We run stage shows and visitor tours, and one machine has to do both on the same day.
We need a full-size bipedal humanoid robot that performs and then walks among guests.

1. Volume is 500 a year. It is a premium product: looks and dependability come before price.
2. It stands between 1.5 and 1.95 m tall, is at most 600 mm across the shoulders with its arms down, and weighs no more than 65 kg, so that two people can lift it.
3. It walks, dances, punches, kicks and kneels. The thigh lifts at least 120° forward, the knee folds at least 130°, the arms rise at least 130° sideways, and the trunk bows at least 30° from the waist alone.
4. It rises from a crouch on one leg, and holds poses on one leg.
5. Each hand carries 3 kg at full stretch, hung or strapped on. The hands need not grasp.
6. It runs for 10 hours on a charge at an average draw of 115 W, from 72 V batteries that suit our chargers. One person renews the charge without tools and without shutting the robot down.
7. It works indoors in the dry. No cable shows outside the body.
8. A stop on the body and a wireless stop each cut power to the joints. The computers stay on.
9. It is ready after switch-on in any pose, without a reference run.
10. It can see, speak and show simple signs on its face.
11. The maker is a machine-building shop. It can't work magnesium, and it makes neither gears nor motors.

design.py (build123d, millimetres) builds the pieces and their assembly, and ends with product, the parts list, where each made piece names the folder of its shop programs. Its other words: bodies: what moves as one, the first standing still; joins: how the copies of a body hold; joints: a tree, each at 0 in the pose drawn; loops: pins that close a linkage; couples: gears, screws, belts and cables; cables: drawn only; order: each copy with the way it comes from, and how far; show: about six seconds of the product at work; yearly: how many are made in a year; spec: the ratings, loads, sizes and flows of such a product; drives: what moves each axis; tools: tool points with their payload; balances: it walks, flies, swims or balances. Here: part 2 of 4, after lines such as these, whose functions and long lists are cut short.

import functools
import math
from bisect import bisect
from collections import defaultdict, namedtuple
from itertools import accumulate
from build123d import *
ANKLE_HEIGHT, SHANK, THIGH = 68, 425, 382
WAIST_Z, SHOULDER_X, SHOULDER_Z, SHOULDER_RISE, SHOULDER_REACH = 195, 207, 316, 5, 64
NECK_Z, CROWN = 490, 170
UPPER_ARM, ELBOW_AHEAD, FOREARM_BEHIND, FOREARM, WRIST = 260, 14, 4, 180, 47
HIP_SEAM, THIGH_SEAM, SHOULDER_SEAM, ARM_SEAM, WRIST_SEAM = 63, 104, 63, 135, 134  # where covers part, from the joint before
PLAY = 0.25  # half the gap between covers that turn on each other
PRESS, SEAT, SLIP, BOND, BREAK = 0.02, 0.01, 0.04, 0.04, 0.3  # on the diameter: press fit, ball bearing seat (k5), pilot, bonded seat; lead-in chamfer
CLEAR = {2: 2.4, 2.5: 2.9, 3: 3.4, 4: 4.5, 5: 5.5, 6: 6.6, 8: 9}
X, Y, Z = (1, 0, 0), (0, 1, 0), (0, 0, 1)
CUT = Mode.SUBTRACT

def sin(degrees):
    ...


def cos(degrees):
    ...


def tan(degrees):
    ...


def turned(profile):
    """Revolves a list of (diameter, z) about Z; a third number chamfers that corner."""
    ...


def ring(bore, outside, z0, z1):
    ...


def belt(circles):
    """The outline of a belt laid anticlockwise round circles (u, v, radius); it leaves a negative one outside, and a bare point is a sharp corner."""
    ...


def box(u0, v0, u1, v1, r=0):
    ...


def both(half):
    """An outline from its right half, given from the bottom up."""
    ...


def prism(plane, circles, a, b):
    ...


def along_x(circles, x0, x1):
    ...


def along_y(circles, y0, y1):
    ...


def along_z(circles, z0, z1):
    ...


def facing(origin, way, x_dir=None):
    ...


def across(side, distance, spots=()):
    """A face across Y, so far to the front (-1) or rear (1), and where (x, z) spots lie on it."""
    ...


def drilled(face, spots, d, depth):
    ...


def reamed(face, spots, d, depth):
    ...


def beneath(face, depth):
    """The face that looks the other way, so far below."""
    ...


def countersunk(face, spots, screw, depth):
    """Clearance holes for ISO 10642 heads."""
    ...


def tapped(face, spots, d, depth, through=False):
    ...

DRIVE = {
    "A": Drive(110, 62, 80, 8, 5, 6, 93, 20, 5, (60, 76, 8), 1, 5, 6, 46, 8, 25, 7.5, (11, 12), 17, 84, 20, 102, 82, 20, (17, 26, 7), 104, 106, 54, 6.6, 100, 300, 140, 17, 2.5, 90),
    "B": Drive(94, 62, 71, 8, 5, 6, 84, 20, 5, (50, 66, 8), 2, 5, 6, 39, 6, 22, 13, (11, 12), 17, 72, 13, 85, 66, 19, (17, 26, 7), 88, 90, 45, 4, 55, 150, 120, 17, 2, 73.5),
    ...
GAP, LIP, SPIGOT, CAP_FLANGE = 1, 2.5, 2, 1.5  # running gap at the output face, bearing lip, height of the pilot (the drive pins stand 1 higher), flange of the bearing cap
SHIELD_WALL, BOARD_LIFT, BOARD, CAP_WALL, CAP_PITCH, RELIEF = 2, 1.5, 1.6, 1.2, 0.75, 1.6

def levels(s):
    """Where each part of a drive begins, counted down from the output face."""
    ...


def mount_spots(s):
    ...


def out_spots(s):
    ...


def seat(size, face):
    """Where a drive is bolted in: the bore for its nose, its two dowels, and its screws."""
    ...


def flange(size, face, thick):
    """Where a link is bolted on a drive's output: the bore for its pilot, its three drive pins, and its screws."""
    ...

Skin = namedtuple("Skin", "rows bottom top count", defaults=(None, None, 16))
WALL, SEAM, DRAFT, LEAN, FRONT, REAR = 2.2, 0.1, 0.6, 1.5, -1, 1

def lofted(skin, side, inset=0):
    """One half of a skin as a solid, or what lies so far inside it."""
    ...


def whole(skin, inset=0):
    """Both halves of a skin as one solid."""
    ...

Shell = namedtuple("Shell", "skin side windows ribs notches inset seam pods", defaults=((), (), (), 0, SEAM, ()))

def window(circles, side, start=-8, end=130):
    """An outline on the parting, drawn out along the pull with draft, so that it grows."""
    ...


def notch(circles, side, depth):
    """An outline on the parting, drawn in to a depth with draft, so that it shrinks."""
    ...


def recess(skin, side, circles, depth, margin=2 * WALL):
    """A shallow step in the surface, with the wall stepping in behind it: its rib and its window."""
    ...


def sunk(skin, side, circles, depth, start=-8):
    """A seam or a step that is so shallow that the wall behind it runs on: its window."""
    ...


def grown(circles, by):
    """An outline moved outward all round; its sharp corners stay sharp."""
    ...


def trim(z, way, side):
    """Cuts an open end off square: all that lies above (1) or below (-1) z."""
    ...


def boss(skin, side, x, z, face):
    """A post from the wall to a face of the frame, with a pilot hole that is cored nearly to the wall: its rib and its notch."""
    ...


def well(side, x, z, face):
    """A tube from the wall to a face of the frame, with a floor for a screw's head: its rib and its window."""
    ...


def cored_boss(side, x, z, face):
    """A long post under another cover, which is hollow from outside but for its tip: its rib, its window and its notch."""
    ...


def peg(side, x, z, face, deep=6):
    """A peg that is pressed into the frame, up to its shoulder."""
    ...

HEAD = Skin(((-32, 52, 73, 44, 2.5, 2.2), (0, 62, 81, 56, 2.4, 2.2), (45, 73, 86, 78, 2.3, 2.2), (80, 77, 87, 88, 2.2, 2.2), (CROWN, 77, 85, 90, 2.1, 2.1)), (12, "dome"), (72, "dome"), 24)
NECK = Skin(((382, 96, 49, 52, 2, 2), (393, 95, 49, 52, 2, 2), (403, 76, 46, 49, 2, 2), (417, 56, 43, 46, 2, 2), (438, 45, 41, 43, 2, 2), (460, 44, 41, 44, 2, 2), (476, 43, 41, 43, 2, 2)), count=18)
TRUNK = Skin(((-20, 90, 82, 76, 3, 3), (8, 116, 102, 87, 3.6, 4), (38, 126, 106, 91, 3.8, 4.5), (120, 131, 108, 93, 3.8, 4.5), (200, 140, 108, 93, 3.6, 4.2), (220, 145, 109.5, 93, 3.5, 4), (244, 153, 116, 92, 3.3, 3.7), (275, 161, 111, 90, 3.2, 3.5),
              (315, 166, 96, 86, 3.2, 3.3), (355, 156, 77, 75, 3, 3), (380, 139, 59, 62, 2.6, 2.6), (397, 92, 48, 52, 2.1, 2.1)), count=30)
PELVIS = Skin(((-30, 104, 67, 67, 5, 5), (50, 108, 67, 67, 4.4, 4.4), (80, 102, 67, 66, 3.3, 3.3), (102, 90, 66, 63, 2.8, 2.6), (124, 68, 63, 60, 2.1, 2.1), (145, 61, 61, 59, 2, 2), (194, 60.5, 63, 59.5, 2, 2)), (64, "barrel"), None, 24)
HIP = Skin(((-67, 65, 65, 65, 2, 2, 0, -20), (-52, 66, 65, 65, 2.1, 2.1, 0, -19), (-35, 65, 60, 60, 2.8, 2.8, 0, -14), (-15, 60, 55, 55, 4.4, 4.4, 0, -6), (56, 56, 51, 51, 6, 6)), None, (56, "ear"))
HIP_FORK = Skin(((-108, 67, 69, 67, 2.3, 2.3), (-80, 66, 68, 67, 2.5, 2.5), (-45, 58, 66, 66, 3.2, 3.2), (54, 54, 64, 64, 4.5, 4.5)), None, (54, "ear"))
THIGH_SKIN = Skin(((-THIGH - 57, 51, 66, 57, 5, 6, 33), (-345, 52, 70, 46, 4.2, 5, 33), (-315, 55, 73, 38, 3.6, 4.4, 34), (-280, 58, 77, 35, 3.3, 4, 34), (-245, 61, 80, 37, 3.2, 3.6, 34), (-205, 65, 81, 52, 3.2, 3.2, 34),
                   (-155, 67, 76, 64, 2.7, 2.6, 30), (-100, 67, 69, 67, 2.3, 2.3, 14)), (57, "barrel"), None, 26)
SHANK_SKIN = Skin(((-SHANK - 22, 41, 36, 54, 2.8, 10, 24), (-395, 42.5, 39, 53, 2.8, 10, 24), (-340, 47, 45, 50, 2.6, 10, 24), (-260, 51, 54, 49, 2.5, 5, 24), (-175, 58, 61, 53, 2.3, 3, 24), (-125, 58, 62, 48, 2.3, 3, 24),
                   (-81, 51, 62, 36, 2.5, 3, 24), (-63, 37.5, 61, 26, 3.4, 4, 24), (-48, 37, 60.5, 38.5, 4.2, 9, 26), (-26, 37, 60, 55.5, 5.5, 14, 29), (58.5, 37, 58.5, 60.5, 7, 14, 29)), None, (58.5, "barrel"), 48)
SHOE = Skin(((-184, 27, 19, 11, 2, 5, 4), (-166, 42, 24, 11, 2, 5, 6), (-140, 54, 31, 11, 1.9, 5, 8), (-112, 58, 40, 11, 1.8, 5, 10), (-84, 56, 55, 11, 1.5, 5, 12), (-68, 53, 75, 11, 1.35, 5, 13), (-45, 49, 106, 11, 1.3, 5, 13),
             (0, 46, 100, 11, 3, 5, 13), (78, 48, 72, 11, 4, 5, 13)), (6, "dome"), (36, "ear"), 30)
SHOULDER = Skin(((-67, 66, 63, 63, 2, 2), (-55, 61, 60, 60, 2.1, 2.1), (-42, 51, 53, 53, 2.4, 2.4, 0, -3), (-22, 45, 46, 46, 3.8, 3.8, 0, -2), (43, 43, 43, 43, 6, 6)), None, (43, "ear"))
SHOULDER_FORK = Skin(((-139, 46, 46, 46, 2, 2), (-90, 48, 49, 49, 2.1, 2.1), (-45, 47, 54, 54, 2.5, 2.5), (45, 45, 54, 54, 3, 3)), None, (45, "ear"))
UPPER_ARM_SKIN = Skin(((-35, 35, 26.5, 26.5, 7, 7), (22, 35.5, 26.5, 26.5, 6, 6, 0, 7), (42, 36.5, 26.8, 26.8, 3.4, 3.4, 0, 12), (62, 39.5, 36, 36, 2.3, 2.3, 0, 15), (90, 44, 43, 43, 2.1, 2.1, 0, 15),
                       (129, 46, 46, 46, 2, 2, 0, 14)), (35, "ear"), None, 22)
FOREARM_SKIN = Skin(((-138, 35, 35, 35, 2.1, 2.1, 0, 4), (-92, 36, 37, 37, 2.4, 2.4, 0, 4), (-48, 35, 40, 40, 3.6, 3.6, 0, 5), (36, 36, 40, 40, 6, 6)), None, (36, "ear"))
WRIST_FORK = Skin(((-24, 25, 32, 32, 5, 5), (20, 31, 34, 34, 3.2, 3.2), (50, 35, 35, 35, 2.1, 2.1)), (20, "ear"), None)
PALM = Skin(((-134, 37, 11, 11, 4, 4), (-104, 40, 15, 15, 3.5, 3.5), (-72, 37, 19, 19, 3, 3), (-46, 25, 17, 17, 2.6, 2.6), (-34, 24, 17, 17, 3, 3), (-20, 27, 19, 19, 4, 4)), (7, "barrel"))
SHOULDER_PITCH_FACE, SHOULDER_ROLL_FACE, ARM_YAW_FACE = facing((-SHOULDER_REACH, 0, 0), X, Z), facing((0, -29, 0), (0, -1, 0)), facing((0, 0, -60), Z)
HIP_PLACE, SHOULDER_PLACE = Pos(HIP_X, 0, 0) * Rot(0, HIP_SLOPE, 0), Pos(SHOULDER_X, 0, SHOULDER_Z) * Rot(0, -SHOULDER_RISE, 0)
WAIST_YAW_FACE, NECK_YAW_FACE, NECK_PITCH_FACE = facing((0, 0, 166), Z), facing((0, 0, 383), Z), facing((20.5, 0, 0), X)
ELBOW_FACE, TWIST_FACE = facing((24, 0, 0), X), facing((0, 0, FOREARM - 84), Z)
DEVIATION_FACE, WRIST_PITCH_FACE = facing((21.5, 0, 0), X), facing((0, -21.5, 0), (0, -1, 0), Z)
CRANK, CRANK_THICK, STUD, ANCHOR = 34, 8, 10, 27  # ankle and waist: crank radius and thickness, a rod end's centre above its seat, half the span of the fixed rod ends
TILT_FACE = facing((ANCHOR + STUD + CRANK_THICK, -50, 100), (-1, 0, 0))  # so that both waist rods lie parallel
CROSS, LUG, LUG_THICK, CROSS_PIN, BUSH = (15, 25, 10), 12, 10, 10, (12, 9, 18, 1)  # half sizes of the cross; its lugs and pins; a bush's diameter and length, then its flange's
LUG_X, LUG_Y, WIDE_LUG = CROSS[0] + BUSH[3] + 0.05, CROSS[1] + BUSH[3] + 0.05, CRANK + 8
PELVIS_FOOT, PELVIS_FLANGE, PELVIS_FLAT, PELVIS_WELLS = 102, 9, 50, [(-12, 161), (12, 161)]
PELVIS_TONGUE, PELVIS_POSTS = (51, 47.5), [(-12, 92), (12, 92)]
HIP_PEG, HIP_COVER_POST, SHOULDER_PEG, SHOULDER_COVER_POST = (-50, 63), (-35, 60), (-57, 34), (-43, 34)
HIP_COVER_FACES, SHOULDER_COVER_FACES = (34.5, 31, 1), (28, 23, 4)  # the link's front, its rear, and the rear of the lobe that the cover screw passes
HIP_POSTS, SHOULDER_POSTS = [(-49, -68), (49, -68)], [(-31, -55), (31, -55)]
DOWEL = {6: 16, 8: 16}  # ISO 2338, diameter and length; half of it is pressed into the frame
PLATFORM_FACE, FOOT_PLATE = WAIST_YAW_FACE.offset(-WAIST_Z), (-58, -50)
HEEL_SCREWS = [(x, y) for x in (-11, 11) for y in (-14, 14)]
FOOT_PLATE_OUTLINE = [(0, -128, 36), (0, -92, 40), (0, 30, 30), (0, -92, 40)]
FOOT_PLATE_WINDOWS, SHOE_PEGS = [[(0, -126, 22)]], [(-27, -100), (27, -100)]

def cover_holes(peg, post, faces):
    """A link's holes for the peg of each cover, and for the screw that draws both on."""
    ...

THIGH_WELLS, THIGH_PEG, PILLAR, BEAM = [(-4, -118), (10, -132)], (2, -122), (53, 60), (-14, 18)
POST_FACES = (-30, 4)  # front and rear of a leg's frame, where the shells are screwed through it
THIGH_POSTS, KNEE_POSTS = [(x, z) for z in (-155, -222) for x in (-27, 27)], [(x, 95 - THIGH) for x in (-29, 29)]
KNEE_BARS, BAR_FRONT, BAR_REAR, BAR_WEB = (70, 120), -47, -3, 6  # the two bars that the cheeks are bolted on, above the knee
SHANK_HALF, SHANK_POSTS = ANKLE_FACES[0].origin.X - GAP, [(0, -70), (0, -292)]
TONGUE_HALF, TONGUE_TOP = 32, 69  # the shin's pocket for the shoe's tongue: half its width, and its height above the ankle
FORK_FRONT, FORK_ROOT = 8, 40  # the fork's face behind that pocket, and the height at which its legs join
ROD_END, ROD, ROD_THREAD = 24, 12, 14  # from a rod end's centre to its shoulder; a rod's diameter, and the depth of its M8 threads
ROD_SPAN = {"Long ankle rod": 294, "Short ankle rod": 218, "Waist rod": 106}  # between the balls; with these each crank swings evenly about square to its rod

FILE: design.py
def rod_profile(name):
    return [(0, ROD_END), (ROD, ROD_END, BREAK), (ROD, ROD_SPAN[name] - ROD_END, BREAK), (0, ROD_SPAN[name] - ROD_END)]


def make_rod(name):
    with BuildPart() as part:
        add(turned(rod_profile(name)))
        tapped(Plane.XY.offset(ROD_SPAN[name] - ROD_END), [(0, 0)], 8, ROD_THREAD)
        tapped(facing((0, 0, ROD_END), (0, 0, -1)), [(0, 0)], 8, ROD_THREAD)
    return part.part


BAY, FRAME_HALF, WEB, HORN = (3.5, 38.5, 104.5, 241.5), 12, 4, 44.5
TILT_SCREWS = [(TILT_FACE.origin.X + 8, TILT_FACE.origin.Z + dz) for dz in (-36, 36)]
TRUNK_WELLS, DECK_SCREWS, HEAD_CABLE = [(-82, 31), (82, 31), (-58, 330), (58, 330)], [(-40, 0), (40, 0)], (0, -33)
POWER_BOARD, BOARD_POSTS, PACK_AT, SOCKET = (-90, 146, 90, 246), [(x, z) for x in (-64, 64) for z in (155, 235)], (54, 140), (54, 193)
POWER_THICK, BRAKE_Z, BRAKE_EARS = 2.4, 117, [(-27, 0), (27, 0)]
PACK_EAR = 109  # from a pack's middle to its two thumb screws
THUMB_SCREWS = [(k * PACK_AT[0], PACK_AT[1] + v) for k in (1, -1) for v in (-PACK_EAR, PACK_EAR)]
COMPUTER_Z, COMPUTER_SCREWS, EAR_PITCH = 287, [(u, v) for u in (-36, 36) for v in (-25, 25)], 36
MODULES = {"Radio module": (REAR, 56, 291), "Speaker": (REAR, -56, 291), "Inertial sensor": (FRONT, 0, 64)}
HORN_END = -SHOULDER_REACH - GAP - DRIVE["C"].seat
HORN_TOP, TOUCH_PAD = (SHOULDER_PLACE * Pos(HORN_END, 0, HORN + 7)).position.Z, 104
HORN_SCREWS = [(y, v) for y in (-6, 6) for v in (-HORN, HORN)]


def make_trunk_frame():
    def horn(u, v, r=0):
        x, _, z = (SHOULDER_PLACE * Pos(u, 0, v)).position
        return x, z, r

    end, top, cheek, (x0, z0, x1, z1) = HORN_END, NECK_YAW_FACE.origin.Z - GAP - DRIVE["E"].seat, LUG_X + LUG_THICK, BAY
    with BuildPart() as part:
        add(along_y(both([(LUG_X - 7, 21, -7), (LUG_X, -LUG), (cheek, -LUG), (cheek + 7, 18, -7), (x1 - 6, 37, 12), (x1 + 13, 246, -7), horn(end, -HORN - 7), horn(end, 7 - HORN), horn(-128, 14 - HORN, -7),
                          horn(-128, HORN - 14, -7), horn(end, HORN - 7), horn(end, HORN + 7), (66, HORN_TOP + 7, -7), (50, top), (23.5, top), (16.5, 333, -7)]), -FRAME_HALF, FRAME_HALF))
        add(along_x([(-20, -20), (20, -20), (20, 0), (LUG, 0), (0, 0, -LUG), (-LUG, 0), (-20, 0)], -40, 40), mode=CUT)
        for way in (1, -1):
            def sided(u0, v0, u1, v1, r):
                return box(min(way * u0, way * u1), v0, max(way * u0, way * u1), v1, r)

            add(along_y(sided(x0, z0, x1, z1, 7), WEB - FRAME_HALF, FRAME_HALF), mode=CUT)
            add([along_y(sided(*w, 7), -FRAME_HALF, 0) for w in ((10, 46, 40, 146), (62, 46, 97, 146), (10, 164, 40, 234), (70, 164, 97, 234))], mode=CUT)
            add(along_y(sided(SOCKET[0] - 8, SOCKET[1] - 16, SOCKET[0] + 8, SOCKET[1] + 16, 3), -FRAME_HALF, 0), mode=CUT)
            face = Plane(Rot(0, 0, 90 - 90 * way) * SHOULDER_PLACE * facing((end, 0, 0), X).location)
            tapped(face, HORN_SCREWS, 4, 9)
            tapped(*across(way, FRAME_HALF, [(u, COMPUTER_Z + v) for u, v in COMPUTER_SCREWS]), 3, 7)
            countersunk(facing((0, WEB - FRAME_HALF, 0), Y), [(way * x, -z) for x, z in TILT_SCREWS], 5, WEB)
        add(along_y(box(-26, 252, 26, 316, 7), -FRAME_HALF, FRAME_HALF), mode=CUT)
        reamed(facing((cheek, 0, 0), X), [(0, 0)], BUSH[0] - PRESS, 2 * cheek)
        tapped(Plane.XY.offset(top), DECK_SCREWS, 4, 9)
        tapped(*across(REAR, FRAME_HALF, THUMB_SCREWS), 5, 10)
        drilled(*across(REAR, FRAME_HALF, TRUNK_WELLS), 3.2, 2 * FRAME_HALF)
        tapped(*across(FRONT, FRAME_HALF, BOARD_POSTS), 3, WEB, through=True)
        tapped(*across(FRONT, FRAME_HALF, [(0, BRAKE_Z + u) for u, _ in BRAKE_EARS]), 3, 7)
        for side, x, z in MODULES.values():
            tapped(*across(side, FRAME_HALF, [(x, z - EAR_PITCH / 2), (x, z + EAR_PITCH / 2)]), 3, 7)
    return part.part


def make_tilt_mount():
    (x, y, z), s = TILT_FACE.origin, DRIVE["C"]
    with BuildPart() as part:
        add(along_x([(y, z, s.d / 2 + 1.5), (-FRAME_HALF - 15, z - 43), (-FRAME_HALF, z - 43), (-FRAME_HALF, z + 43), (-FRAME_HALF - 15, z + 43)], x + GAP, x + GAP + s.seat))
        add([along_x(box(-FRAME_HALF - 15, v - 7, -FRAME_HALF, v + 7), x + GAP, x + 15) for _, v in TILT_SCREWS])
        seat("C", TILT_FACE)
        tapped(facing((0, -FRAME_HALF, 0), Y), [(u, -v) for u, v in TILT_SCREWS], 5, 9)
    return part.part


def make_shoulder_mount():
    s, top = DRIVE["C"], -SHOULDER_REACH - GAP
    with BuildPart() as part:
        add(along_x([(6, -HORN, 6), (0, 0, 38), (6, HORN, 6), (-6, HORN, 6), (0, 0, 38), (-6, -HORN, 6)], top - s.seat, top))
        seat("C", SHOULDER_PITCH_FACE)
        countersunk(facing((top, 0, 0), X), HORN_SCREWS, 4, s.seat)
    return part.part


def make_shoulder_link():
    foot, front, (_, rear, lobe) = -SHOULDER_REACH, SHOULDER_ROLL_FACE.origin.Y + GAP, SHOULDER_COVER_FACES
    with BuildPart() as part:
        add(along_y([(foot, -23), (0, 0, 37.5), (-42, 34, 5), (foot, 39)], front, front + 6))
        add(along_y([(foot, -23), (foot + 8, -23), (foot + 14, 20.5, -6), (-30, 26.5), (-42, 34, 5), (foot, 39)], front, lobe))
        add(along_y([(foot, -23), (foot + 8, -23), (foot + 14, 20.5, -6), (*SHOULDER_PEG, 5), (foot, 39)], front, rear))
        flange("C", SHOULDER_PITCH_FACE, 8)
        seat("C", SHOULDER_ROLL_FACE)
        cover_holes(SHOULDER_PEG, SHOULDER_COVER_POST, SHOULDER_COVER_FACES)
    return part.part


ARM_BEAM, ELBOW_AT, ELBOW_CHEEK = 11, (0, -ELBOW_AHEAD, -UPPER_ARM), 9
ARM_POSTS, ARM_POST_FACES = [(ELBOW_AHEAD, 66), (ELBOW_AHEAD, 96)], (ELBOW_FACE.origin.X - GAP, 1)  # from the elbow
ARM_PILLAR, ARM_FLOOR, ARM_CABLE, SADDLE = (33.2, 38.5), (-135, -125), (-16, 0), (12, 16)  # the saddle ends so far ahead of and above the elbow


def make_upper_arm_frame():
    """The cage round the yaw drive, the beam, and the elbow drive's seat, on which the beam ends in a saddle."""
    top, s, (_, y, z), (out, inner) = ARM_YAW_FACE.origin.Z - GAP, DRIVE["D"], ELBOW_AT, ARM_POST_FACES
    (window, outer), (under, floor), (ahead, above) = ARM_PILLAR, ARM_FLOOR, SADDLE
    plate = [(y, z, 30), (ARM_BEAM + 7, -229, -7), (ARM_BEAM, -212), (-ARM_BEAM, -212), (-ARM_BEAM - 7, -220, -7)]
    with BuildPart() as part:
        add(along_z([(outer, -ARM_BEAM), (outer, ARM_BEAM), (0, 0, 30), (-outer, ARM_BEAM), (-outer, -ARM_BEAM), (0, 0, 30)], top - s.seat, top))
        add(along_y([(-outer, top), (-outer, under), (-inner - 7, under - 7, -7), (-inner, -212), (out, -212), (out + 7, -154, -7), (outer, under), (outer, top)], -ARM_BEAM, ARM_BEAM))
        add(along_y(box(-window, floor, window, top - s.seat, 4.2), -ARM_BEAM, ARM_BEAM), mode=CUT)
        add(along_x(plate, out - s.seat, out))
        add(along_x(plate, -inner, out) & along_x(box(y - ahead, z + above, 30, -212), -inner, out))
        add(along_x([(y, z, s.d / 2 + 0.5)], -inner, out - s.seat), mode=CUT)
        drilled(beneath(Plane.XY.offset(under), 0), [ARM_CABLE], 8, floor - under)
        seat("D", ARM_YAW_FACE)
        seat("D", Plane(Pos(*ELBOW_AT) * ELBOW_FACE.location))
        drilled(facing((out, y, z), X), ARM_POSTS, 3.2, out + inner)
    return part.part


TWIST_AT, FOREARM_POSTS, WRIST_POSTS = (0, FOREARM_BEHIND, -FOREARM), [(FOREARM_BEHIND + y, -80) for y in (-17, 17)], [(-17, 37), (17, 37)]


def bridge(x, y, half):
    """The outline of a crosspiece with two cover posts, and its arm out to a cheek at x."""
    return [(-11, y - 22), (11, y - 22), (11, y - half), (x, y - half), (x, y + half), (11, y + half), (11, y + 22), (-11, y + 22)]


def make_elbow_fork():
    x, floor, y = ELBOW_FACE.origin.X + ELBOW_CHEEK, TWIST_FACE.origin.Z - FOREARM, FOREARM_BEHIND
    with BuildPart() as part:
        add(along_x([(y - 11, floor), (y + 11, floor), (y + 31, floor + 12, -20), (0, 0, 19), (y - 31, floor + 12, -20)], x - 6, x))
        add(along_x([(0, 0, 16)], x - ELBOW_CHEEK, x))
        add(along_z(bridge(x, y, 11), floor, floor + 8))
        flange("D", ELBOW_FACE, ELBOW_CHEEK)
        flange("E", Plane(Pos(*TWIST_AT) * TWIST_FACE.location), 8)
        drilled(facing((11, 0, 0), X), FOREARM_POSTS, 3.2, 22)
    return part.part


FOREARM_WINDOW, FOREARM_FLOOR, FOREARM_CABLE, FOREARM_SWEEP = 24.6, (33, 41), (-18, 0), 32.5  # the cage turns inside the forearm's shells within that radius


def make_forearm_frame():
    """The cage round the twist drive, and the cheek on the wrist."""
    x, top, s, (under, floor) = DEVIATION_FACE.origin.X, TWIST_FACE.origin.Z - GAP, DRIVE["E"], FOREARM_FLOOR
    with BuildPart() as part:
        add(along_z([(x + 7, -17), (x + 7, 17), (0, 0, 23.5), (-x - 7, 17), (-x - 7, -17), (0, 0, 23.5)], top - s.seat, top))
        add(along_x(both([(10, under), (16.5, top - s.seat - 6.5, -6.5), (17, top - s.seat)]), -x - 7, x + 7))
        add(along_y(box(-FOREARM_WINDOW, floor, FOREARM_WINDOW, top - s.seat, 2.6), -17, 17), mode=CUT)
        add(along_z([(0, 0, FOREARM_SWEEP)], under, top), mode=Mode.INTERSECT)
        add(along_x([(0, 0, 14), (17, 20, -7), (10, under), (-10, under), (-17, 20, -7)], x + 1, x + 7))
        add(along_x([(0, 0, 14)], x, x + 7))
        add(along_z(bridge(x + 7, 0, 10), under, floor))
        drilled(beneath(Plane.XY.offset(under), 0), [FOREARM_CABLE], 6, floor - under)
        seat("E", TWIST_FACE)
        flange("E", DEVIATION_FACE, 7)
        drilled(facing((-11, 0, 0), (-1, 0, 0)), [(y, -z) for y, z in WRIST_POSTS], 3.2, 22)
    return part.part


def make_wrist_block():
    """Two crossed barrels, each the sleeve and seat of a drive."""
    s, half = DRIVE["E"], DEVIATION_FACE.origin.X - GAP
    r, waist = s.d / 2 + 1.8, 17
    with BuildPart() as part:
        add(along_x([(0, 0, r), (-waist - 4, -21, -4), (-half, -29), (-half, -WRIST - 30), (half, -WRIST - 30), (half, -29), (waist + 4, -21, -4)], -30, 30))
        add(along_y([(0, -WRIST, r), (waist + 4, 21 - WRIST, -4), (half, 29 - WRIST), (half, 30), (-half, 30), (-half, 29 - WRIST), (-waist - 4, 21 - WRIST, -4)], -30, 30), mode=Mode.INTERSECT)
        for face in (DEVIATION_FACE, Plane(Pos(0, 0, -WRIST) * WRIST_PITCH_FACE.location)):
            add(prism(face, [(0, 0, s.d / 2 + 0.2)], -50, -GAP - s.seat), mode=CUT)
            seat("E", face)
    return part.part


def make_neck_deck():
    top = NECK_YAW_FACE.origin.Z - GAP
    with BuildPart() as part:
        add(along_z([(-76, 0, 20), (0, 1.5, 50), (76, 0, 20), (0, 1.5, 50)], top - DRIVE["E"].seat, top))
        seat("E", NECK_YAW_FACE)
        countersunk(Plane.XY.offset(top), DECK_SCREWS, 4, 4)
        drilled(Plane.XY.offset(top), [HEAD_CABLE], 13, 4)
    return part.part


def make_neck_bracket():
    floor, out = NECK_YAW_FACE.origin.Z - NECK_Z, NECK_PITCH_FACE.origin.X - GAP
    with BuildPart() as part:
        add(along_z([(0, 0, 14), (out, -14), (out, 14)], floor, floor + 7))
        add(along_x([(-14, floor), (14, floor), (21, -32, -7), (0, 0, 23.5), (-21, -32, -7)], out - 4, out))
        add(along_x(box(-14, floor, 14, -28), out - 7, out))
        flange("E", NECK_YAW_FACE.offset(-NECK_Z), 7)
        seat("E", NECK_PITCH_FACE)
    return part.part


HEAD_WELLS, CARRIER, CAMERA = [(-60, 92), (60, 92)], (-14, 8), (0, 97)
DISPLAY_BOARD, DISPLAY_POSTS = (-33, 31, 33, 77), [(x, z) for x in (-28, 28) for z in (36, 72)]
DISPLAY_SOCKETS = [(-10, 54), (10, 54)]


def make_head_carrier():
    x, (front, rear) = NECK_PITCH_FACE.origin.X, CARRIER
    with BuildPart() as part:
        add(along_y(both([(32.5, 30), (47, 77, -10), (*HEAD_WELLS[1], 6), (12, 104, 6)]), front, rear))
        add(along_y([(-12, 46, 7), (12, 46, 7), (14, 78, 7), (-14, 78, 7)], front, rear), mode=CUT)
        add(along_x([(0, 0, 14), (rear, 30), (rear, 34), (front, 34)], x, x + 6))
        add(along_y([(x - 7, 23, -7), (x, 20), (x + 6, 20), (x + 6, 34), (x - 9, 34), (x - 9, 30)], front, rear))
        flange("E", NECK_PITCH_FACE, 6)
        drilled(*across(REAR, rear, HEAD_WELLS), 3.2, rear - front)
        tapped(*across(FRONT, -front, DISPLAY_POSTS + [(u * EAR_PITCH / 2, CAMERA[1]) for u in (-1, 1)]), 3, 7)
    return part.part


# ---------------------------------------------------------------- covers
def posted(skin, side, posts, face, screw_side=REAR):
    """Ribs, windows and notches of the posts that clamp two half shells on a frame: wells on one side, bosses on the other."""
    pairs = [well(side, x, z, face) if side == screw_side else boss(skin, side, x, z, face) for x, z in posts]
    ribs, holes = [a for a, _ in pairs], [b for _, b in pairs]
    return (ribs, holes, []) if side == screw_side else (ribs, [], holes)


def slot(side, half, bottom, r=6):
    """The gap between the ears of a fork that parts between them."""
    outline = [(-10, bottom - 0.5), (half - r, bottom + r + 0.5, r), (half, 200), (-10, 200)]
    return along_x(outline if side > 0 else [(-u, *rest) for u, *rest in outline[::-1]], -200, 200)


def seam_plane(place, u, side):
    """All that lies outside the slanted seam of a hip or shoulder, left and right."""
    corners = [tuple((place * Pos(a, 0, v)).position)[::2] for a, v in ((u, -100), (u + 70, -100), (u + 70, 100), (u, 100))]
    return [window(corners, side), window([(-x, z) for x, z in corners[::-1]], side)]


EAR_LIGHT, LIGHT_BAR, STOP_BUTTON, FLANK_BUTTON = (48, 84, 5), (-30, 345, 30, 350), (0, 286), (16, 84)
COLLAR, BACK, FLANK = 79, 87.5, 127  # the trunk's surface at the light bar, the stop button and the power button
NECK_HOLE = Skin(((374, 96.4, 49.4, 52.4, 2, 2), (410, 96.4, 49.4, 52.4, 2, 2)), count=2)


def ear_pods(side):
    """The swelling round each ear light."""
    with BuildPart() as pod:
        with BuildSketch(Plane.XZ):
            Ellipse(24, 46)
            split(bisect_by=Plane.YZ)
        revolve(axis=Axis.Z)
        split(bisect_by=Plane.YZ.offset(-15), keep=Keep.BOTTOM)
    return [Pos(k * 54, -side, 68) * Rot(0, k * 6, 0) * Rot(0, 0, 90 + 90 * k) * pod.part for k in (1, -1)]


def visor():
    neck = along_z([(0, 0, 45.5)], -70, -12)
    ribs, _, pilots = posted(HEAD, FRONT, HEAD_WELLS, -CARRIER[0])
    return Shell(HEAD, FRONT, [], ribs, [*pilots, neck, Rot(-25, 0, 0) * along_z([(0, 1, 44.5)], -80, -24)], seam=0.06, pods=ear_pods(FRONT))


def head_shell():
    wells = [well(REAR, x, z, CARRIER[1]) for x, z in HEAD_WELLS]
    nape = along_x([(-10, -60), (110, -60), (110, 22), (-10, -27)], -100, 100)
    low, high, thick = EAR_LIGHT
    return Shell(HEAD, REAR, [nape, *[b for _, b in wells]], [a for a, _ in wells], [along_x([(-10, low - 0.3), (thick, low), (thick, high), (-10, high + 0.3)], -100, 100)], seam=0, pods=ear_pods(REAR))


def ear_light_outline():
    low, high, _ = EAR_LIGHT
    return [(69, low + 2.05, 2), (74, low + 5, 3), (76.5, high - 5, 3), (72, high - 2.05, 2)]


def make_ear_light():
    return along_y(ear_light_outline(), 0, EAR_LIGHT[2])


NECK_ROOM = Skin(tuple((z + (1 if z > 470 else -1.5), a - 2.6, f - 2.2, r - 2.2, m, n) for z, a, f, r, m, n in NECK.rows), count=NECK.count)


def neck_ring():
    """The ring that is moulded into the front of the sleeve."""
    return Pos(0, -45.7, 403) * Rot(72, 0, 0) * turned(ring(10, 11.6, -0.6, 3))


def make_neck_sleeve():
    with BuildPart() as part:
        add(whole(NECK))
        add(whole(NECK_ROOM), mode=CUT)
        add(neck_ring(), mode=CUT)
    return part.part


SHIELD_GAP, VENTS = WALL + 0.15, [k * x for k in (1, -1) for x in range(26, 76, 7)]


def chest_shield():
    top = window(both([(33, 349, 8), (68, 361, -8), (102, 336, -28), (170, 270), (170, 420)]), FRONT)
    flank = along_x([(-125, -40), (20, -40), (20, 420), (-42, 420), (-62, 52, -20), (-125, -2)], -200, 200)
    return Shell(TRUNK, FRONT, [top, *seam_plane(SHOULDER_PLACE, -SHOULDER_SEAM - 11, FRONT)], [], [flank])

def trunk_shell(side):
    """Four screws from the back hold both halves; the chest shield comes off with the front one."""
    ribs, holes, *pilots = zip(*((well if side == REAR else cored_boss)(side, x, z, FRAME_HALF) for x, z in TRUNK_WELLS))
    windows = [trim(-13, -1, side), *seam_plane(SHOULDER_PLACE, -SHOULDER_SEAM - PLAY, side), *holes]
    if side == FRONT:
        windows += [window(box(-100, 48, 100, 300, 20), side, 40), window(box(*LIGHT_BAR, 2.4), side, 50)]
    else:
        _, z0, x1, z1 = BAY
        windows += [window(box(-x1 - 0.2, z0, x1 + 0.2, z1, 8), side, 20), window([(*STOP_BUTTON, 7.3)], side, 60)]
        windows += [window([(x, z, 17)], side, 20) for x, z in THUMB_SCREWS]  # room for the fingers
        windows += [window([(x, 280, 0.6), (x, 310, 0.6)], side, 70) for x in VENTS]
    notches = [lofted(NECK_HOLE, side), along_x([(0, FLANK_BUTTON[1], FLANK_BUTTON[0])], -200, -100), *sum(pilots, ())]
    return Shell(TRUNK, side, windows, list(ribs), notches, SHIELD_GAP)


def pelvis_cover(side):
    if side == FRONT:
        rib, scoop = recess(PELVIS, side, both([(26, 116, 14), (52, 146), (52, 200)]), 2.8, 3 * WALL)
        posts, _, notches = posted(PELVIS, side, PELVIS_POSTS, PELVIS_TONGUE[0])
        ribs, windows = [rib, *posts, *(peg(side, x, z, PELVIS_FLAT) for x, z in PELVIS_WELLS)], [scoop]
    else:
        ribs, windows, notches = posted(PELVIS, side, PELVIS_WELLS, PELVIS_FLAT)
    return Shell(PELVIS, side, [trim(189, 1, side), *seam_plane(HIP_PLACE, -HIP_SEAM - PLAY, side), *windows], ribs, notches)


def link_cover(skin, side, seam, ear, sweep, peg_at, post_at, faces):
    """The dark cover of a hip or shoulder link, with Z along its pitch axis and X downward; the fork's ear sweeps its window."""
    reach, (front, rear, lobe) = [(0, 0, ear), *[(100 * cos(a), 100 * sin(a), ear) for a in sweep]], faces
    ribs, windows, notches = posted(skin, side, [(-post_at[1], post_at[0])], front if side == FRONT else lobe)
    return Shell(skin, side, [trim(-seam + PLAY, -1, side), window(reach, side, front), *windows], [*ribs, peg(side, -peg_at[1], peg_at[0], front if side == FRONT else rear)], notches)


def hip_cover(side):
    return link_cover(HIP, side, HIP_SEAM, 57, (-5, 105), HIP_PEG, HIP_COVER_POST, HIP_COVER_FACES)


def shoulder_cover(side):
    shell = link_cover(SHOULDER, side, SHOULDER_SEAM, 47, (-5, 75, 150), SHOULDER_PEG, SHOULDER_COVER_POST, SHOULDER_COVER_FACES)
    return shell._replace(notches=[*shell.notches, notch([(35, -24), (35, -52), (80, -63), (80, -24)], side, 42), notch(box(36, -75, 80, -45), side, 34)])


def fork_cover(skin, side, seam, half, bottom, posts):
    ribs, windows, notches = posted(skin, side, posts, 12)
    return Shell(skin, side, [trim(-seam + PLAY, -1, side), *windows], ribs, [slot(side, half, bottom), *notches])


def hip_fork_cover(side):
    """With the leg drawn in, the pelvis dips into the foot of its slot, and the hip mount into a scallop of the ear's rim."""
    shell = fork_cover(HIP_FORK, side, THIGH_SEAM, 36.5, -63, HIP_POSTS)
    return shell._replace(notches=[*shell.notches, along_x([(side * 30, -31, 12.5)], -200, 200)])


def shoulder_fork_cover(side):
    return fork_cover(SHOULDER_FORK, side, ARM_SEAM, 30, -47, SHOULDER_POSTS)


KNEE_DISC, KNEE_SLOT, KNEE_LIP = 42, 38.5, 22


def thigh_shell(side):
    windows = [trim(-THIGH_SEAM - PLAY, 1, side), window(box(-KNEE_SLOT + 0.5, -THIGH - 80, KNEE_SLOT - 0.5, -THIGH + (KNEE_LIP if side == FRONT else 143), 6), side)]
    ribs, wells, notches = posted(THIGH_SKIN, side, THIGH_POSTS, abs(POST_FACES[side == REAR]))
    if side == FRONT:
        more, _, pilots = posted(THIGH_SKIN, side, KNEE_POSTS, -BAR_FRONT)
        ribs, notches = [*ribs, *more, peg(side, *THIGH_PEG, PILLAR[1])], notches + pilots
    else:
        more, holes, _ = posted(THIGH_SKIN, side, THIGH_WELLS, PILLAR[1])
        ribs, windows = ribs + more, windows + wells + holes
    return Shell(THIGH_SKIN, side, windows, ribs, [along_x([(0, -THIGH, KNEE_DISC + 0.4)], -80, 80), *notches])


def make_knee_disc():
    return along_z([(0, 0, KNEE_DISC)], 0, 4)


def make_knee_grille():
    """The ribbed vent under the thigh's lip."""
    lip = KNEE_LIP - THIGH
    with BuildPart() as part:
        add(along_x([(-61, lip - 16), (-57, lip + 2), (-57, lip + 12), (-75, lip + 12), (-75, lip + 1), (-66, lip + 1), (-65, lip - 16)], -26.5, 26.5))
        add([along_z(box(x - 1, -80, x + 1, -62.5), lip - 20, lip) for x in range(-24, 25, 4)], mode=CUT)
        add(lofted(THIGH_SKIN, FRONT, WALL + 0.06), mode=Mode.INTERSECT)
    return part.part


HEEL_TOP, KNEE_BAND = -SHANK + 98, 27


def tongue_pocket():
    """The shoe's tongue dips into it as the toes rise: its rib and its window. Its floor swells round the fork's eyes, and arches over the heel bracket's lug."""
    sides = [(TONGUE_HALF - 20, 45 - SHANK, 20), (TONGUE_HALF - 14, TONGUE_TOP - 10 - SHANK, 10)]
    walls = [(7, 21 - SHANK, -10), (19, -4 - SHANK, 2), (TONGUE_HALF + WALL, -6 - SHANK), *grown(sides, WALL)]
    return [window(both(outline), FRONT, FORK_FRONT + gap) - along_x([(0, -SHANK, LUG + gap)], -60, 60)  # depth, floor and arch
            for outline, gap in ((walls, 1), ([(TONGUE_HALF, -20 - SHANK), *sides], 1 + WALL))]


def shank_shell(side):
    ribs, windows, notches = posted(SHANK_SKIN, side, SHANK_POSTS, abs(POST_FACES[side == REAR]))
    if side == FRONT:
        windows += [along_x([(10, -SHANK - 60), (10, -SHANK - 16), (-6, -SHANK - 2, -13), (-60, -SHANK + 68), (-60, -SHANK - 60)], -60, 60),
                    window(box(KNEE_BAND, 50, 50, 70), side), window(box(-50, 50, -KNEE_BAND, 70), side)]
        windows += [sunk(SHANK_SKIN, side, box(x, -24, x + 30, 70), 0.8, 15) for x in (22, -52)]  # the steps beside the knee's band
        rib, pocket = tongue_pocket()
        ribs, windows, notches = ribs + [rib], windows + [pocket], notches + [along_x([(0, 0, 53.5)], -60, 60)]
    else:
        windows += [along_x([(-10, -SHANK - 60), (70, -SHANK - 60), (70, HEEL_TOP), (36, HEEL_TOP - 5, 5), (-4, -SHANK - 6, -10), (-10, -SHANK - 16)], -60, 60)]
        windows += [sunk(SHANK_SKIN, side, box(-70, HEEL_TOP + 22, 70, HEEL_TOP + 22.6), 0.5)]
        for way in (1, -1):
            def flank(x, lower):
                outline = [(-6, -60 - lower), (70, -162 - lower), (70, 70), (-6, 70)]
                return Pos(way * x, 0, 0) * Rot(0, 0, way * DRAFT) * along_x(outline, *sorted((0, way * 40)))

            windows += [flank(37.6, 0), window(box(min(way * KNEE_BAND, way * 60), -54, max(way * KNEE_BAND, way * 60), 70), side)]
            ribs += [flank(37.6 - WALL, 3.6) & along_z(box(-90, -20, 90, 90), -200, -62)]
    return Shell(SHANK_SKIN, side, windows, ribs, notches)


def heel_panel():
    """The dark panel over the ankle rods, bonded inside the calf shell."""
    lower = along_x([(-10, -SHANK - 60), (70, -SHANK - 60), (70, -SHANK + 22), (-10, -SHANK - 24)], -60, 60)
    lands = [window(box(x, -SHANK, x + 40, 0), REAR) for x in (-84, 44)]  # flats for the gate
    return Shell(SHANK_SKIN, REAR, [trim(HEEL_TOP + 14, 1, REAR), window(box(-90, HEEL_TOP + 40, 90, 90), REAR), lower, *lands], inset=WALL + 0.2, seam=2)


SOLE_TOP = FOOT_PLATE[0]
SHOE_PLACE = Pos(0, 0, SOLE_TOP) * Rot(-90, 0, 0)  # Z along the foot, front is up


def sole_line():
    """All below the line where the upper meets the sole: it rises at the toe, and beside the heel."""
    return along_x([(20, -200), (20, 90), (-4, 90), (-7, 58, -3), (-8, 46, 7), (-8, 8, 7), (-10.5, -14, -10), (-40.5, -135, -40), (-16, -200)], -80, 80)


def shoe_upper():
    """Its collar dips before and behind the ankle, where the shank's covers swing in, and leaves a tongue and a heel tab standing."""
    collar = along_x([(-130, -70), (-93, -69), (-93, -59), (-58, -49, 9.5), (-68, -1, 30), (-14, 30, -31), (-58, 57, 10), (-63, 68.5), (-63, 90), (-130, 90)], -80, 80)  # one cut from the side
    slit = window([(-12, -122, 4.2), (12, -122, 4.2), (18.4, -72), (18.2, -72), (12, -122, -4), (-12, -122, -4), (-18.2, -72), (-18.4, -72)], FRONT, 20)
    laces = [window([(k * 16.6, -88, 1), (k * 17.5, -80, 1)], FRONT, 20) for k in (1, -1)]
    badge = sunk(SHOE, FRONT, both([(8, -65, 1), (6, -63, 1)]), 0.8, 50)
    return Shell(SHOE, FRONT, [collar, slit, *laces, badge], [peg(FRONT, x, z, FOOT_PLATE[1] - SOLE_TOP, 4.5) for x, z in SHOE_PEGS], [sole_line()], seam=0.3)


def make_sole():
    with BuildPart() as part:
        add(whole(SHOE))
        add(sole_line(), mode=Mode.INTERSECT)
        add(along_y(box(-90, -200, 90, 90), ANKLE_HEIGHT + SOLE_TOP, 20), mode=CUT)
        add(along_y(grown(FOOT_PLATE_OUTLINE, 1), -100, 0), mode=CUT)
        add([along_x([(0, 16, 2.5), (0, 40, 2.5)], x, x + 20) for x in (41, -61)], mode=CUT)  # the slots in the heel
        add([window([(x, y, 6)], REAR) for x, y in HEEL_SCREWS], mode=CUT)  # the shoe comes off by the screws above these
    return part.part


def upper_arm_shell(side):
    ribs, windows, notches = posted(UPPER_ARM_SKIN, side, ARM_POSTS, ARM_POST_FACES[side == REAR])
    windows += [window([(0, 0, 4), (0, 34, 4)], side, 10)] if side == REAR else []  # the cable's way to the elbow drive
    return Shell(UPPER_ARM_SKIN, side, [trim(UPPER_ARM - ARM_SEAM - PLAY, 1, side), window([(0, 0, 30.9)], side, 10), *windows], ribs, notches)


SIDEWAYS = Rot(0, 0, 90)  # for the shells that part from left to right: their X is rearward, their front is the left side


def forearm_shell(side):
    ribs, windows, notches = posted(FOREARM_SKIN, side, FOREARM_POSTS, 11)
    gap = notch([(-60, -115), (-6, -53), (26, -36), (60, -24), (60, 60), (-60, 60)], side, 27.5)
    return Shell(FOREARM_SKIN, side, [trim(-WRIST_SEAM + PLAY, -1, side), *windows], ribs, [gap, *notches])


def wrist_fork_cover(side):
    ribs, windows, notches = posted(WRIST_FORK, side, WRIST_POSTS, 11)
    return Shell(WRIST_FORK, side, [trim(FOREARM - WRIST_SEAM - PLAY, 1, side), *windows], ribs, [Rot(0, 180, 0) * slot(side, 22.5, -29), *notches])


FINGERS, KNUCKLES = ((-28, 69), (-9.3, 71), (9.3, 68), (28, 59)), -128  # across the palm, length; where they begin
PHALANGES = ((0.16, 6, 8.6), (0.4, 20, 8.4), (0.27, 38, 7.9))  # share of the length, curl, radius
THUMB = [((-2, -19, -65), 16.5), ((-11, -48, -98), 12), ((-13, -51, -106), 10.2), ((-19, -56, -131), 8.2)]  # centre and radius at the ends of its two parts
HAND_EAR, HAND_CAP, HAND_CHEEK, HAND_ROOT = 21, 17, 7, -25.5
HAND_CORE = [(-14, -30), (-20.2, -50, -6.2), (-35, -83, 5), (-20, -112, 6), (20, -112, 6), (20, -75, 6), (20.2, -52, -6.2), (14, -30)]


def capsule(start, r0, end, r1):
    way = Vector(end) - Vector(start)
    with BuildPart() as part:
        add(Solid.revolve(Plane.XZ * (belt([(0, 0, r0), (0, way.length, r1)]) & belt(box(0, -30, 30, way.length + 30))).face(), 360, Axis.Z))
    return Plane(start, z_dir=way).location * part.part


def finger(y, length):
    """Start, radius, end and radius of each of a finger's three parts."""
    start = Vector(0, y, KNUCKLES)
    for share, curl, r in PHALANGES:
        way = Vector(-sin(curl), 0, -cos(curl))
        yield start, r, start + way * (share * length), r - 0.35
        start += way * (share * length + 6)


def armature():
    """The fork on the wrist, and the core that carries the palm."""
    face = WRIST_PITCH_FACE.origin.Y
    with BuildPart() as part:
        add(along_y([(0, 0, HAND_EAR), (0, -28, 11)], face - HAND_CHEEK - 2, 28.5))
        add(along_x([(-23, -40), (23, -40), (28.5, -24), (28.5, 30), (-30.5, 30), (-30.5, -20)], -30, 30), mode=Mode.INTERSECT)
        add(along_y([(-4, -120), (4, -120), (8.2, -41, -4.2), (0, -28, 11), (-8.2, -41, -4.2)], -45, 30) & along_x(HAND_CORE, -12, 12))
        add(along_x(box(face, HAND_ROOT, 24.5, 60, 2.1), -60, 60), mode=CUT)
    return part.part


def make_hand_fork():
    with BuildPart() as part:
        add(armature())
        add(along_y([(0, 0, HAND_CAP + 0.2)], WRIST_PITCH_FACE.origin.Y - 12, WRIST_PITCH_FACE.origin.Y - HAND_CHEEK), mode=CUT)
        flange("E", WRIST_PITCH_FACE, HAND_CHEEK)
    return part.part


def hand_skin():
    """Palm and fixed fingers of the left hand; its back is +X."""
    with BuildPart() as part:
        add(SIDEWAYS * whole(PALM))
        add(along_x(both([(13, -104, 6), (10, -65, 7)]), 5, 30) - SIDEWAYS * whole(PALM, 0.5), mode=CUT)  # the panel on its back
        split(bisect_by=Plane.XY.offset(HAND_ROOT), keep=Keep.BOTTOM)
        add([capsule(*bone) for y, length in FINGERS for bone in finger(y, length)])
        add([capsule(*THUMB[k], *THUMB[k + 1]) for k in (0, 2)])
    return part.part


def make_left_hand():
    with BuildPart() as part:
        add(hand_skin())
        add(armature(), mode=CUT)
    return part.part


def make_right_hand():
    return mirror(make_left_hand(), Plane.YZ)


def make_wrist_cap():
    return along_z([(0, 0, HAND_CAP)], 0, 2)


# ---------------------------------------------------------------- rod ends, pins and electrics
BALL, STUD_THREAD, EYE_THREAD = 16, 7.5, 12


def make_ball_stud():
    """The ball and M8 stud of a rod end, about the ball's centre; its collar seats at z = -STUD."""
    with BuildPart() as part:
        Sphere(BALL / 2)
        split(bisect_by=Plane.XY.offset(6), keep=Keep.BOTTOM)
        add(turned([(0, 0), (8, 0), (8, 1.8 - STUD), (12, 0.8 - STUD), (12, -STUD), (8, -STUD), (8, -STUD - STUD_THREAD, 0.5), (0, -STUD - STUD_THREAD)]))
        with BuildSketch(Plane.XY.offset(6)):
            RegularPolygon(3.5, 6)
        extrude(amount=-5, mode=Mode.SUBTRACT)
    return part.part


def make_rod_eye():
    """The eye of a rod end, with its M8 shank along Z."""
    with BuildPart() as part:
        add(along_x([(0, 0, 11.5)], -3.5, 3.5))
        add(turned([(0, 9), (6.8, 9), (6.8, 14), (ROD, 20), (ROD, ROD_END), (8, ROD_END), (8, ROD_END + EYE_THREAD, 0.5), (0, ROD_END + EYE_THREAD)]))
        Sphere(BALL / 2 + 0.03, mode=Mode.SUBTRACT)
    return part.part


def make_bush():
    """Its flange lies under z = 0, between lug and cross, and takes the thrust."""
    d, length, rim, thick = BUSH
    return turned([(CROSS_PIN + SLIP, -thick, BREAK), (rim, -thick), (rim, 0), (d, 0), (d, length - thick, BREAK), (CROSS_PIN + SLIP, length - thick, BREAK)])


def make_dowel(d, length):
    return turned([(0, 0), (d, 0, 0.5), (d, length, 0.5), (0, length)])


BOARD_LIFT_OFF, DISPLAY_LIFT = 25, 50


def make_standoff(length):
    """M3, male below and female above."""
    with BuildPart() as part:
        with BuildSketch():
            RegularPolygon(2.75, 6, major_radius=False)
        extrude(amount=length)
        add(turned(ring(0, 3, -4, 0)))
        add(turned(ring(0, 3, length - 6, length)), mode=CUT)
    return part.part


def make_plate(outline, holes, thick=BOARD):
    """A bare circuit board."""
    with BuildPart() as part:
        add(along_z(outline, 0, thick))
        drilled(Plane.XY.offset(thick), holes, 3.2, thick)
    return part.part


def make_power_board():
    return make_plate(box(*POWER_BOARD, 3), BOARD_POSTS, POWER_THICK)


def make_display_board():
    return make_plate(box(*DISPLAY_BOARD, 5), DISPLAY_POSTS)


def make_module(length, width, height, holes, screw):
    """A bought box with a flange 2 thick, on z = 0."""
    with BuildPart() as part:
        add(along_z([(u, v, screw + 0.5) for u, v in sorted(holes, key=lambda p: math.atan2(p[1], p[0]))], 0, 2))
        add(along_z(box(-length / 2, -width / 2, length / 2, width / 2, 2), 0, height))
        drilled(Plane.XY.offset(2), holes, CLEAR[screw], 2)
    return part.part


FAN_SCREWS, COMPUTER_HEIGHT, EARS = [(-16, -16), (16, 16)], 24, [(-EAR_PITCH / 2, 0), (EAR_PITCH / 2, 0)]


def make_computer():
    with BuildPart() as part:
        add(make_module(64, 70, COMPUTER_HEIGHT, COMPUTER_SCREWS, 3))
        add([along_z(box(x - 1, -40, x + 1, 40), 12, COMPUTER_HEIGHT) for x in (-27, -23, -10, -6, -2, 2, 6, 10, 23, 27)], mode=CUT)
        drilled(Plane.XY.offset(COMPUTER_HEIGHT), FAN_SCREWS, 3, 8)
    return part.part


def make_fan():
    with BuildPart() as part:
        add(along_z(box(-20, -20, 20, 20, 3), 0, 10))
        add(turned(ring(20, 38, 0, 10)), mode=CUT)
        with BuildSketch():
            with PolarLocations(14, 7):
                Rectangle(11, 1.2, rotation=25)
        extrude(amount=8)
        drilled(Plane.XY.offset(10), FAN_SCREWS, 3.4, 10)
    return part.part


def make_eared_module(width, height):
    return make_module(EAR_PITCH - 8, width, height, EARS, 3)


def make_speaker():
    with BuildPart() as part:
        add(make_eared_module(28, 16))
        add(turned([(0, 12), (22, 16), (0, 16)]), mode=CUT)
    return part.part


def make_camera():
    with BuildPart() as part:
        add(make_eared_module(12, 8))
        add(turned([(0, 8), (11, 8), (11, 22, 1), (0, 22)]))
    return part.part


def make_touch_pad():
    return along_z(box(-16, -10, 16, 10, 3), 0, 2)


PACK, PACK_WALL, CELL = (100, 202, 86), 2, (21.2, 70.2)  # the case at its floor; a 21700 cell
CELLS_AT, MANAGER, MANAGER_HEIGHT = PACK[2] - CELL[1] - 1, (-40, -30, 20, 70), 8
PLUG_AT, LID, HANDLE_SCREWS = (SOCKET[0] - PACK_AT[0], PACK_AT[1] - SOCKET[1]), 3, [(-16, -40), (-16, 40)]
LID_EARS, BLADES = [(0, -PACK_EAR), (0, PACK_EAR)], ((-9, 7), (0, 4), (9, 7))  # place and length; the short one meets last, and switches the pack on
SHROUD, MOUTH = 11, 5  # the height of the plug's shroud, and the width of its slot


def pack_section(z, inset=0):
    """The outline of a battery case at a height; it opens by the draft."""
    return grown(box(-PACK[0] / 2, -PACK[1] / 2, PACK[0] / 2, PACK[1] / 2, 8), z * tan(0.55) - inset)


def pack_body(z0, z1, inset=0):
    return Solid.make_loft([(Plane.XY.offset(z) * belt(pack_section(z, inset))).outer_wire() for z in (z0, z1)], ruled=True)


def socket_outline(more=0):
    return grown(box(-9.5, -17.5, 9.5, 17.5, 3), more)


def pack_room():
    """The room in a case and the window of its socket, less the six ribs that the cells stand on."""
    ribs = [Solid.make_loft([(Plane.XY.offset(z) * belt(box(k * 46 - 4 - t, v - t, k * 46 + 4 + t, v + t))).outer_wire() for z, t in ((0, 0.8), (CELLS_AT - 1, 0.6))], ruled=True)
            for k in (1, -1) for v in (-80, 0, 80)]
    return pack_body(PACK_WALL, PACK[2] + 1, PACK_WALL).cut(*ribs).fuse(Pos(*PLUG_AT) * along_z(socket_outline(0.02), 0, PACK_WALL))


def make_battery_case():
    with BuildPart() as part:
        add(pack_body(0, PACK[2]))
        add(pack_room(), mode=CUT)
    return part.part


def lid_outline():
    a, b, c, d = pack_section(PACK[2])
    ear = [(-12, 3 - PACK_EAR, -4), (0, -PACK_EAR, 8), (12, 3 - PACK_EAR, -4)]
    return [a, *ear, b, c, *[(-u, -v, r) for u, v, r in ear], d]


def make_battery_lid():
    with BuildPart() as part:
        add(along_z(lid_outline(), 0, LID))
        drilled(Plane.XY.offset(LID), LID_EARS, CLEAR[5], LID)
        countersunk(beneath(Plane.XY, 0), HANDLE_SCREWS, 4, LID)
    return part.part


def make_pack_handle():
    """Two blocks, tapped from below, and the bail that lies folded between them."""
    (u, low), (_, high) = HANDLE_SCREWS
    with BuildPart() as part:
        add(along_z(box(u - 10, low - 3, u + 40, high + 3, 10), 2, 8))
        add(along_z(box(u - 16, low + 3, u + 34, high - 3, 4), 2, 8), mode=CUT)
        add(along_z(box(u - 16, low - 4, u, high + 4), 2, 8), mode=CUT)
        add([along_z(box(u - 6, v - 6, u + 6, v + 6, 2), 0, 10) for v in (low, high)])
        drilled(beneath(Plane.XY, 0), HANDLE_SCREWS, 4, 7)
    return part.part


def make_cell_block():
    """Forty cells between two holders, 20 in series by 2."""
    d, length = CELL
    with BuildPart() as part:
        with BuildSketch():
            with Locations(*[((column - 1.75 + row % 2 / 2) * (d + 0.1), (row - 4.5) * (d + 0.1) * cos(30)) for row in range(10) for column in range(4)]):
                Circle(d / 2)
        extrude(amount=length)
        add([along_z(box(-47.9, -96, 47.9, 96, 8), z, z + 1) for z in (-1, length)])
    return part.part


def make_battery_manager():
    return along_z(box(*MANAGER, 2), 0, MANAGER_HEIGHT)


def make_battery_plug():
    """On the robot: the blades, which the other pack keeps live, stand deep in a slot that no finger enters. Its shroud also leads the pack home."""
    with BuildPart() as part:
        add(along_z(socket_outline(), -18, -WEB))
        add(along_z(box(-7.98, -15.98, 7.98, 15.98, 3), -WEB, -0.2))
        add(along_z(box(-7, -15, 7, 15, 2), -0.2, SHROUD))
        add(along_z(box(-MOUTH / 2, -13.8, MOUTH / 2, 13.8, 1), -0.2, SHROUD), mode=CUT)
        add([along_z(box(-0.5, v - 3, 0.5, v + 3), -0.2, length) for v, length in BLADES])
    return part.part


def make_battery_socket():
    """In the pack's floor: its contacts lie sunk in slots that no finger enters."""
    with BuildPart() as part:
        add(along_z(socket_outline(), 0, SHROUD + 2))
        add(along_z(socket_outline(1.5), PACK_WALL, PACK_WALL + 2))
        add(along_z(box(-7.4, -15.4, 7.4, 15.4, 2), 0, SHROUD + 0.5) - along_z(box(0.4 - MOUTH / 2, -13.4, MOUTH / 2 - 0.4, 13.4, 1), 0, SHROUD + 0.5), mode=CUT)
        add([along_z(box(-0.6, v - 3.4, 0.6, v + 3.4), 0, 10) for v, _ in BLADES], mode=CUT)
    return part.part


PACK_SEAT = PACK[2] + WEB - 2 * FRAME_HALF  # from the frame's back to the lid
PACK_POST_PROFILE = [(0, -8), (5, -8, 0.5), (5, -1.5), (3.9, -1.5), (3.9, 0), (10, 0, BREAK), (10, PACK_SEAT, BREAK), (0, PACK_SEAT)]


def make_pack_post():
    with BuildPart() as part:
        add(turned(PACK_POST_PROFILE))
        tapped(Plane.XY.offset(PACK_SEAT), [(0, 0)], 5, 12)
    return part.part


def make_thumb_screw():
    return turned([(0, -12), (5, -12, 0.5), (5, 0), (10, 0), (10, 7.5), (20, 7.5, 0.5), (20, 11.5, 0.5), (0, 11.5)])


def make_stop_button():
    return turned([(0, -24), (14, -24), (14, -5), (16.3, -5), (16.3, 1), (10, 1), (10, 4), (24, 4), (24, 9, 2), (0, 9)])


def make_power_button():
    r = FLANK_BUTTON[0]
    return turned([(0, -14), (2 * r - 0.1, -14), (2 * r - 0.1, 0, 0.5), (24, 0), (24, -1), (22, -1), (22, 0), (0, 0)])


def make_light_bar():
    return along_z(grown(box(*LIGHT_BAR, 2.4), 0.7), 0, 10)


# ---------------------------------------------------------------- putting it together
PLACES, BODIES, JOINS, JOINTS, COUPLES, MOTORS, LOOPS = defaultdict(list), defaultdict(list, pelvis=[]), [], [], [], [], []
SCREW_NAME = {"ISO10642": "Countersunk screw M", "ISO4762": "Cap screw M", "TAPPING": "Cover screw "}
SCREWS, DRIVEN, FLIP = {}, {}, Rot(180, 0, 0)


def vec(v):
    return [round(c, 4) for c in v]


def point(place, *at):
    return vec((place * Pos(*at)).position)


def toward(place, way):
    """A direction of a place, in the product's frame."""
    return vec((place * Pos(*way)).position - place.position)


def on_face(place, face):
    return place * face.location


def hinge(name, on, moves, place, axis=Z, **more):
    JOINTS.append({"name": name, "type": "hinge", "on": on, "moves": moves, "at": vec(place.position), "axis": toward(place, axis), **more})


def put(piece, body, place, *joins):
    """One more copy of a piece on a body."""
    PLACES[piece].append(place)
    copy = f"{piece}-{len(PLACES[piece])}"
    BODIES[body].append(copy)
    JOINS.extend([copy, *join] for join in joins)
    return copy


def copies(piece, shape):
    return [place * shape for place in PLACES[piece]]


def step(names, place=None, way=Z, travel=30):
    names = [names] if isinstance(names, str) else list(names)
    return {"put": names, "from": toward(place, way), "travel": travel} if place else {"put": names}


def guided(names, place, *moves):
    """A step along several straight moves, given from the final place outward."""
    return {**step(names), "path": [toward(place, move) for move in moves]}


def aside(name, *steps):
    return {"group": name, "steps": list(steps)}


def screws(kind, d, length, body, place, spots):
    """Screws whose heads bear on a face, and the step that drives them."""
    name = f"{SCREW_NAME[kind]}{d}x{length}"
    SCREWS[name] = {"bought": f"{kind} {'' if kind == 'TAPPING' else 'M'}{d}x{length}"}
    return step([put(name, body, place * Pos(*spot)) for spot in spots], place, travel=length + 1)

def drive(joint, size, case, output, place, turned_to, axis=None, **more):
    """One drive: its case at a place on one body, its output at another on the next. Gives the steps that build it aside."""
    s, z, rotor = DRIVE[size], levels(DRIVE[size]), f"{joint} rotor"
    c = {n: put(f"{n} {size}", case, place) for n in ("Bearing cap", "Housing", "Cross roller outer ring", "Output seal", "Ring gear", "Stator", "End shield", "Rotor bearing outer ring", "Drive cap")}
    c["Driver board"] = put(f"Driver board {size}", case, place * Pos(0, 0, z.board) * FLIP)
    c |= {n: put(f"{n} {size}", output, turned_to) for n in ("Output flange", "Cross roller inner ring", "Output carrier", "Cable tube", "Output encoder ring")}
    c |= {n: put(f"{n} {size}", rotor, place) for n in ("Rotor shaft", "Rotor", "Eccentric", "Rotor bearing inner ring", "Rotor encoder ring")}
    JOINS.extend([c[a], c[b], how] for a, b, how in (
        ("Cross roller outer ring", "Bearing cap", "press"), ("Output seal", "Bearing cap", "glue"), ("Ring gear", "Bearing cap", "press"), ("Ring gear", "Housing", "press"),
        ("Stator", "Housing", "glue"), ("Rotor bearing outer ring", "End shield", "press"), ("Output flange", "Cross roller inner ring", "press"), ("Output carrier", "Output flange", "press"),
        ("Cable tube", "Output flange", "glue"), ("Output encoder ring", "Cable tube", "glue"), ("Rotor", "Rotor shaft", "press"), ("Eccentric", "Rotor shaft", "press"),
        ("Rotor bearing inner ring", "Rotor shaft", "press"), ("Rotor encoder ring", "Rotor shaft", "glue"), ("End shield", "Housing", "press"),
        ("Driver board", "End shield", "glue")))  # heat-conducting adhesive leads the transistors' heat into the housing
    DRIVEN[joint] = s, case, output, place
    driven = next(j for j in JOINTS if j["name"] == joint)
    JOINTS.append({"name": rotor, "type": "hinge", "on": case, "moves": rotor, "at": point(place, 0, 0, z.shield), "axis": driven["axis"]})
    COUPLES.append({"follows": rotor, "drive": joint, "ratio": -s.ratio if driven["on"] == case else s.ratio, "between": [c["Eccentric"], c["Output carrier"]], "unit": True})
    MOTORS.append({"joint": axis or joint, "by": [c["Stator"], c["Rotor"]], "rated": s.rated, "peak": s.peak, "speed": 6 * s.rpm, "brake": False, **more})

    def rear(*names):
        return step([c.get(n, n) for n in names], place, (0, 0, -1), s.length)

    def front(*names):
        return step([c[n] for n in names], place, Z, s.length + 5)

    return aside(f"{joint} drive",
                 step(c["Bearing cap"]), rear("Cross roller outer ring", "Cross roller inner ring"), front("Output seal"), rear("Ring gear", "Output carrier", "Eccentric"),
                 front("Output flange"), rear("Housing"), front("Cable tube"), rear("Stator"),
                 aside(f"{joint} rotor", step(c["Rotor shaft"]), front("Rotor")), rear(f"@{joint} rotor"),
                 aside(f"{joint} shield", step(c["End shield"]), front("Rotor bearing outer ring", "Rotor bearing inner ring")), rear(f"@{joint} shield"),
                 rear("Rotor encoder ring"), rear("Driver board"), rear("Output encoder ring"), rear("Drive cap"))


def mounted(joint, size, case, output, place, turned_to, *moves, **more):
    """Builds a drive, brings it into its seat from behind, and screws it down."""
    s = DRIVE[size]
    return [drive(joint, size, case, output, place, turned_to, **more), guided(f"@{joint} drive", place, *(moves or [(0, 0, -s.length - 5)])),
            screws("ISO10642", s.mount, s.mount_screw, case, place * Pos(0, 0, -GAP), mount_spots(s))]


def bolted(size, body, place, thick):
    """The screws that hold a link of that thickness on a drive's output."""
    s = DRIVE[size]
    length = min(n for n in (20, 25, 30) if n >= thick + s.hub + s.out)
    return screws("ISO10642", s.out, length, body, place * Pos(0, 0, thick), out_spots(s))


def pinned(d, body, frame, place, spots, deep=None):
    """Dowels that are pressed into a frame's face."""
    return step([put(f"Dowel {d}x{DOWEL[d]}", body, place * Pos(*spot, -(deep or DOWEL[d] / 2)), (frame, "press")) for spot in spots], place, travel=DOWEL[d])


# ---------------------------------------------------------------- the 31 axes
SIDES = {"left": 1, "right": -1}
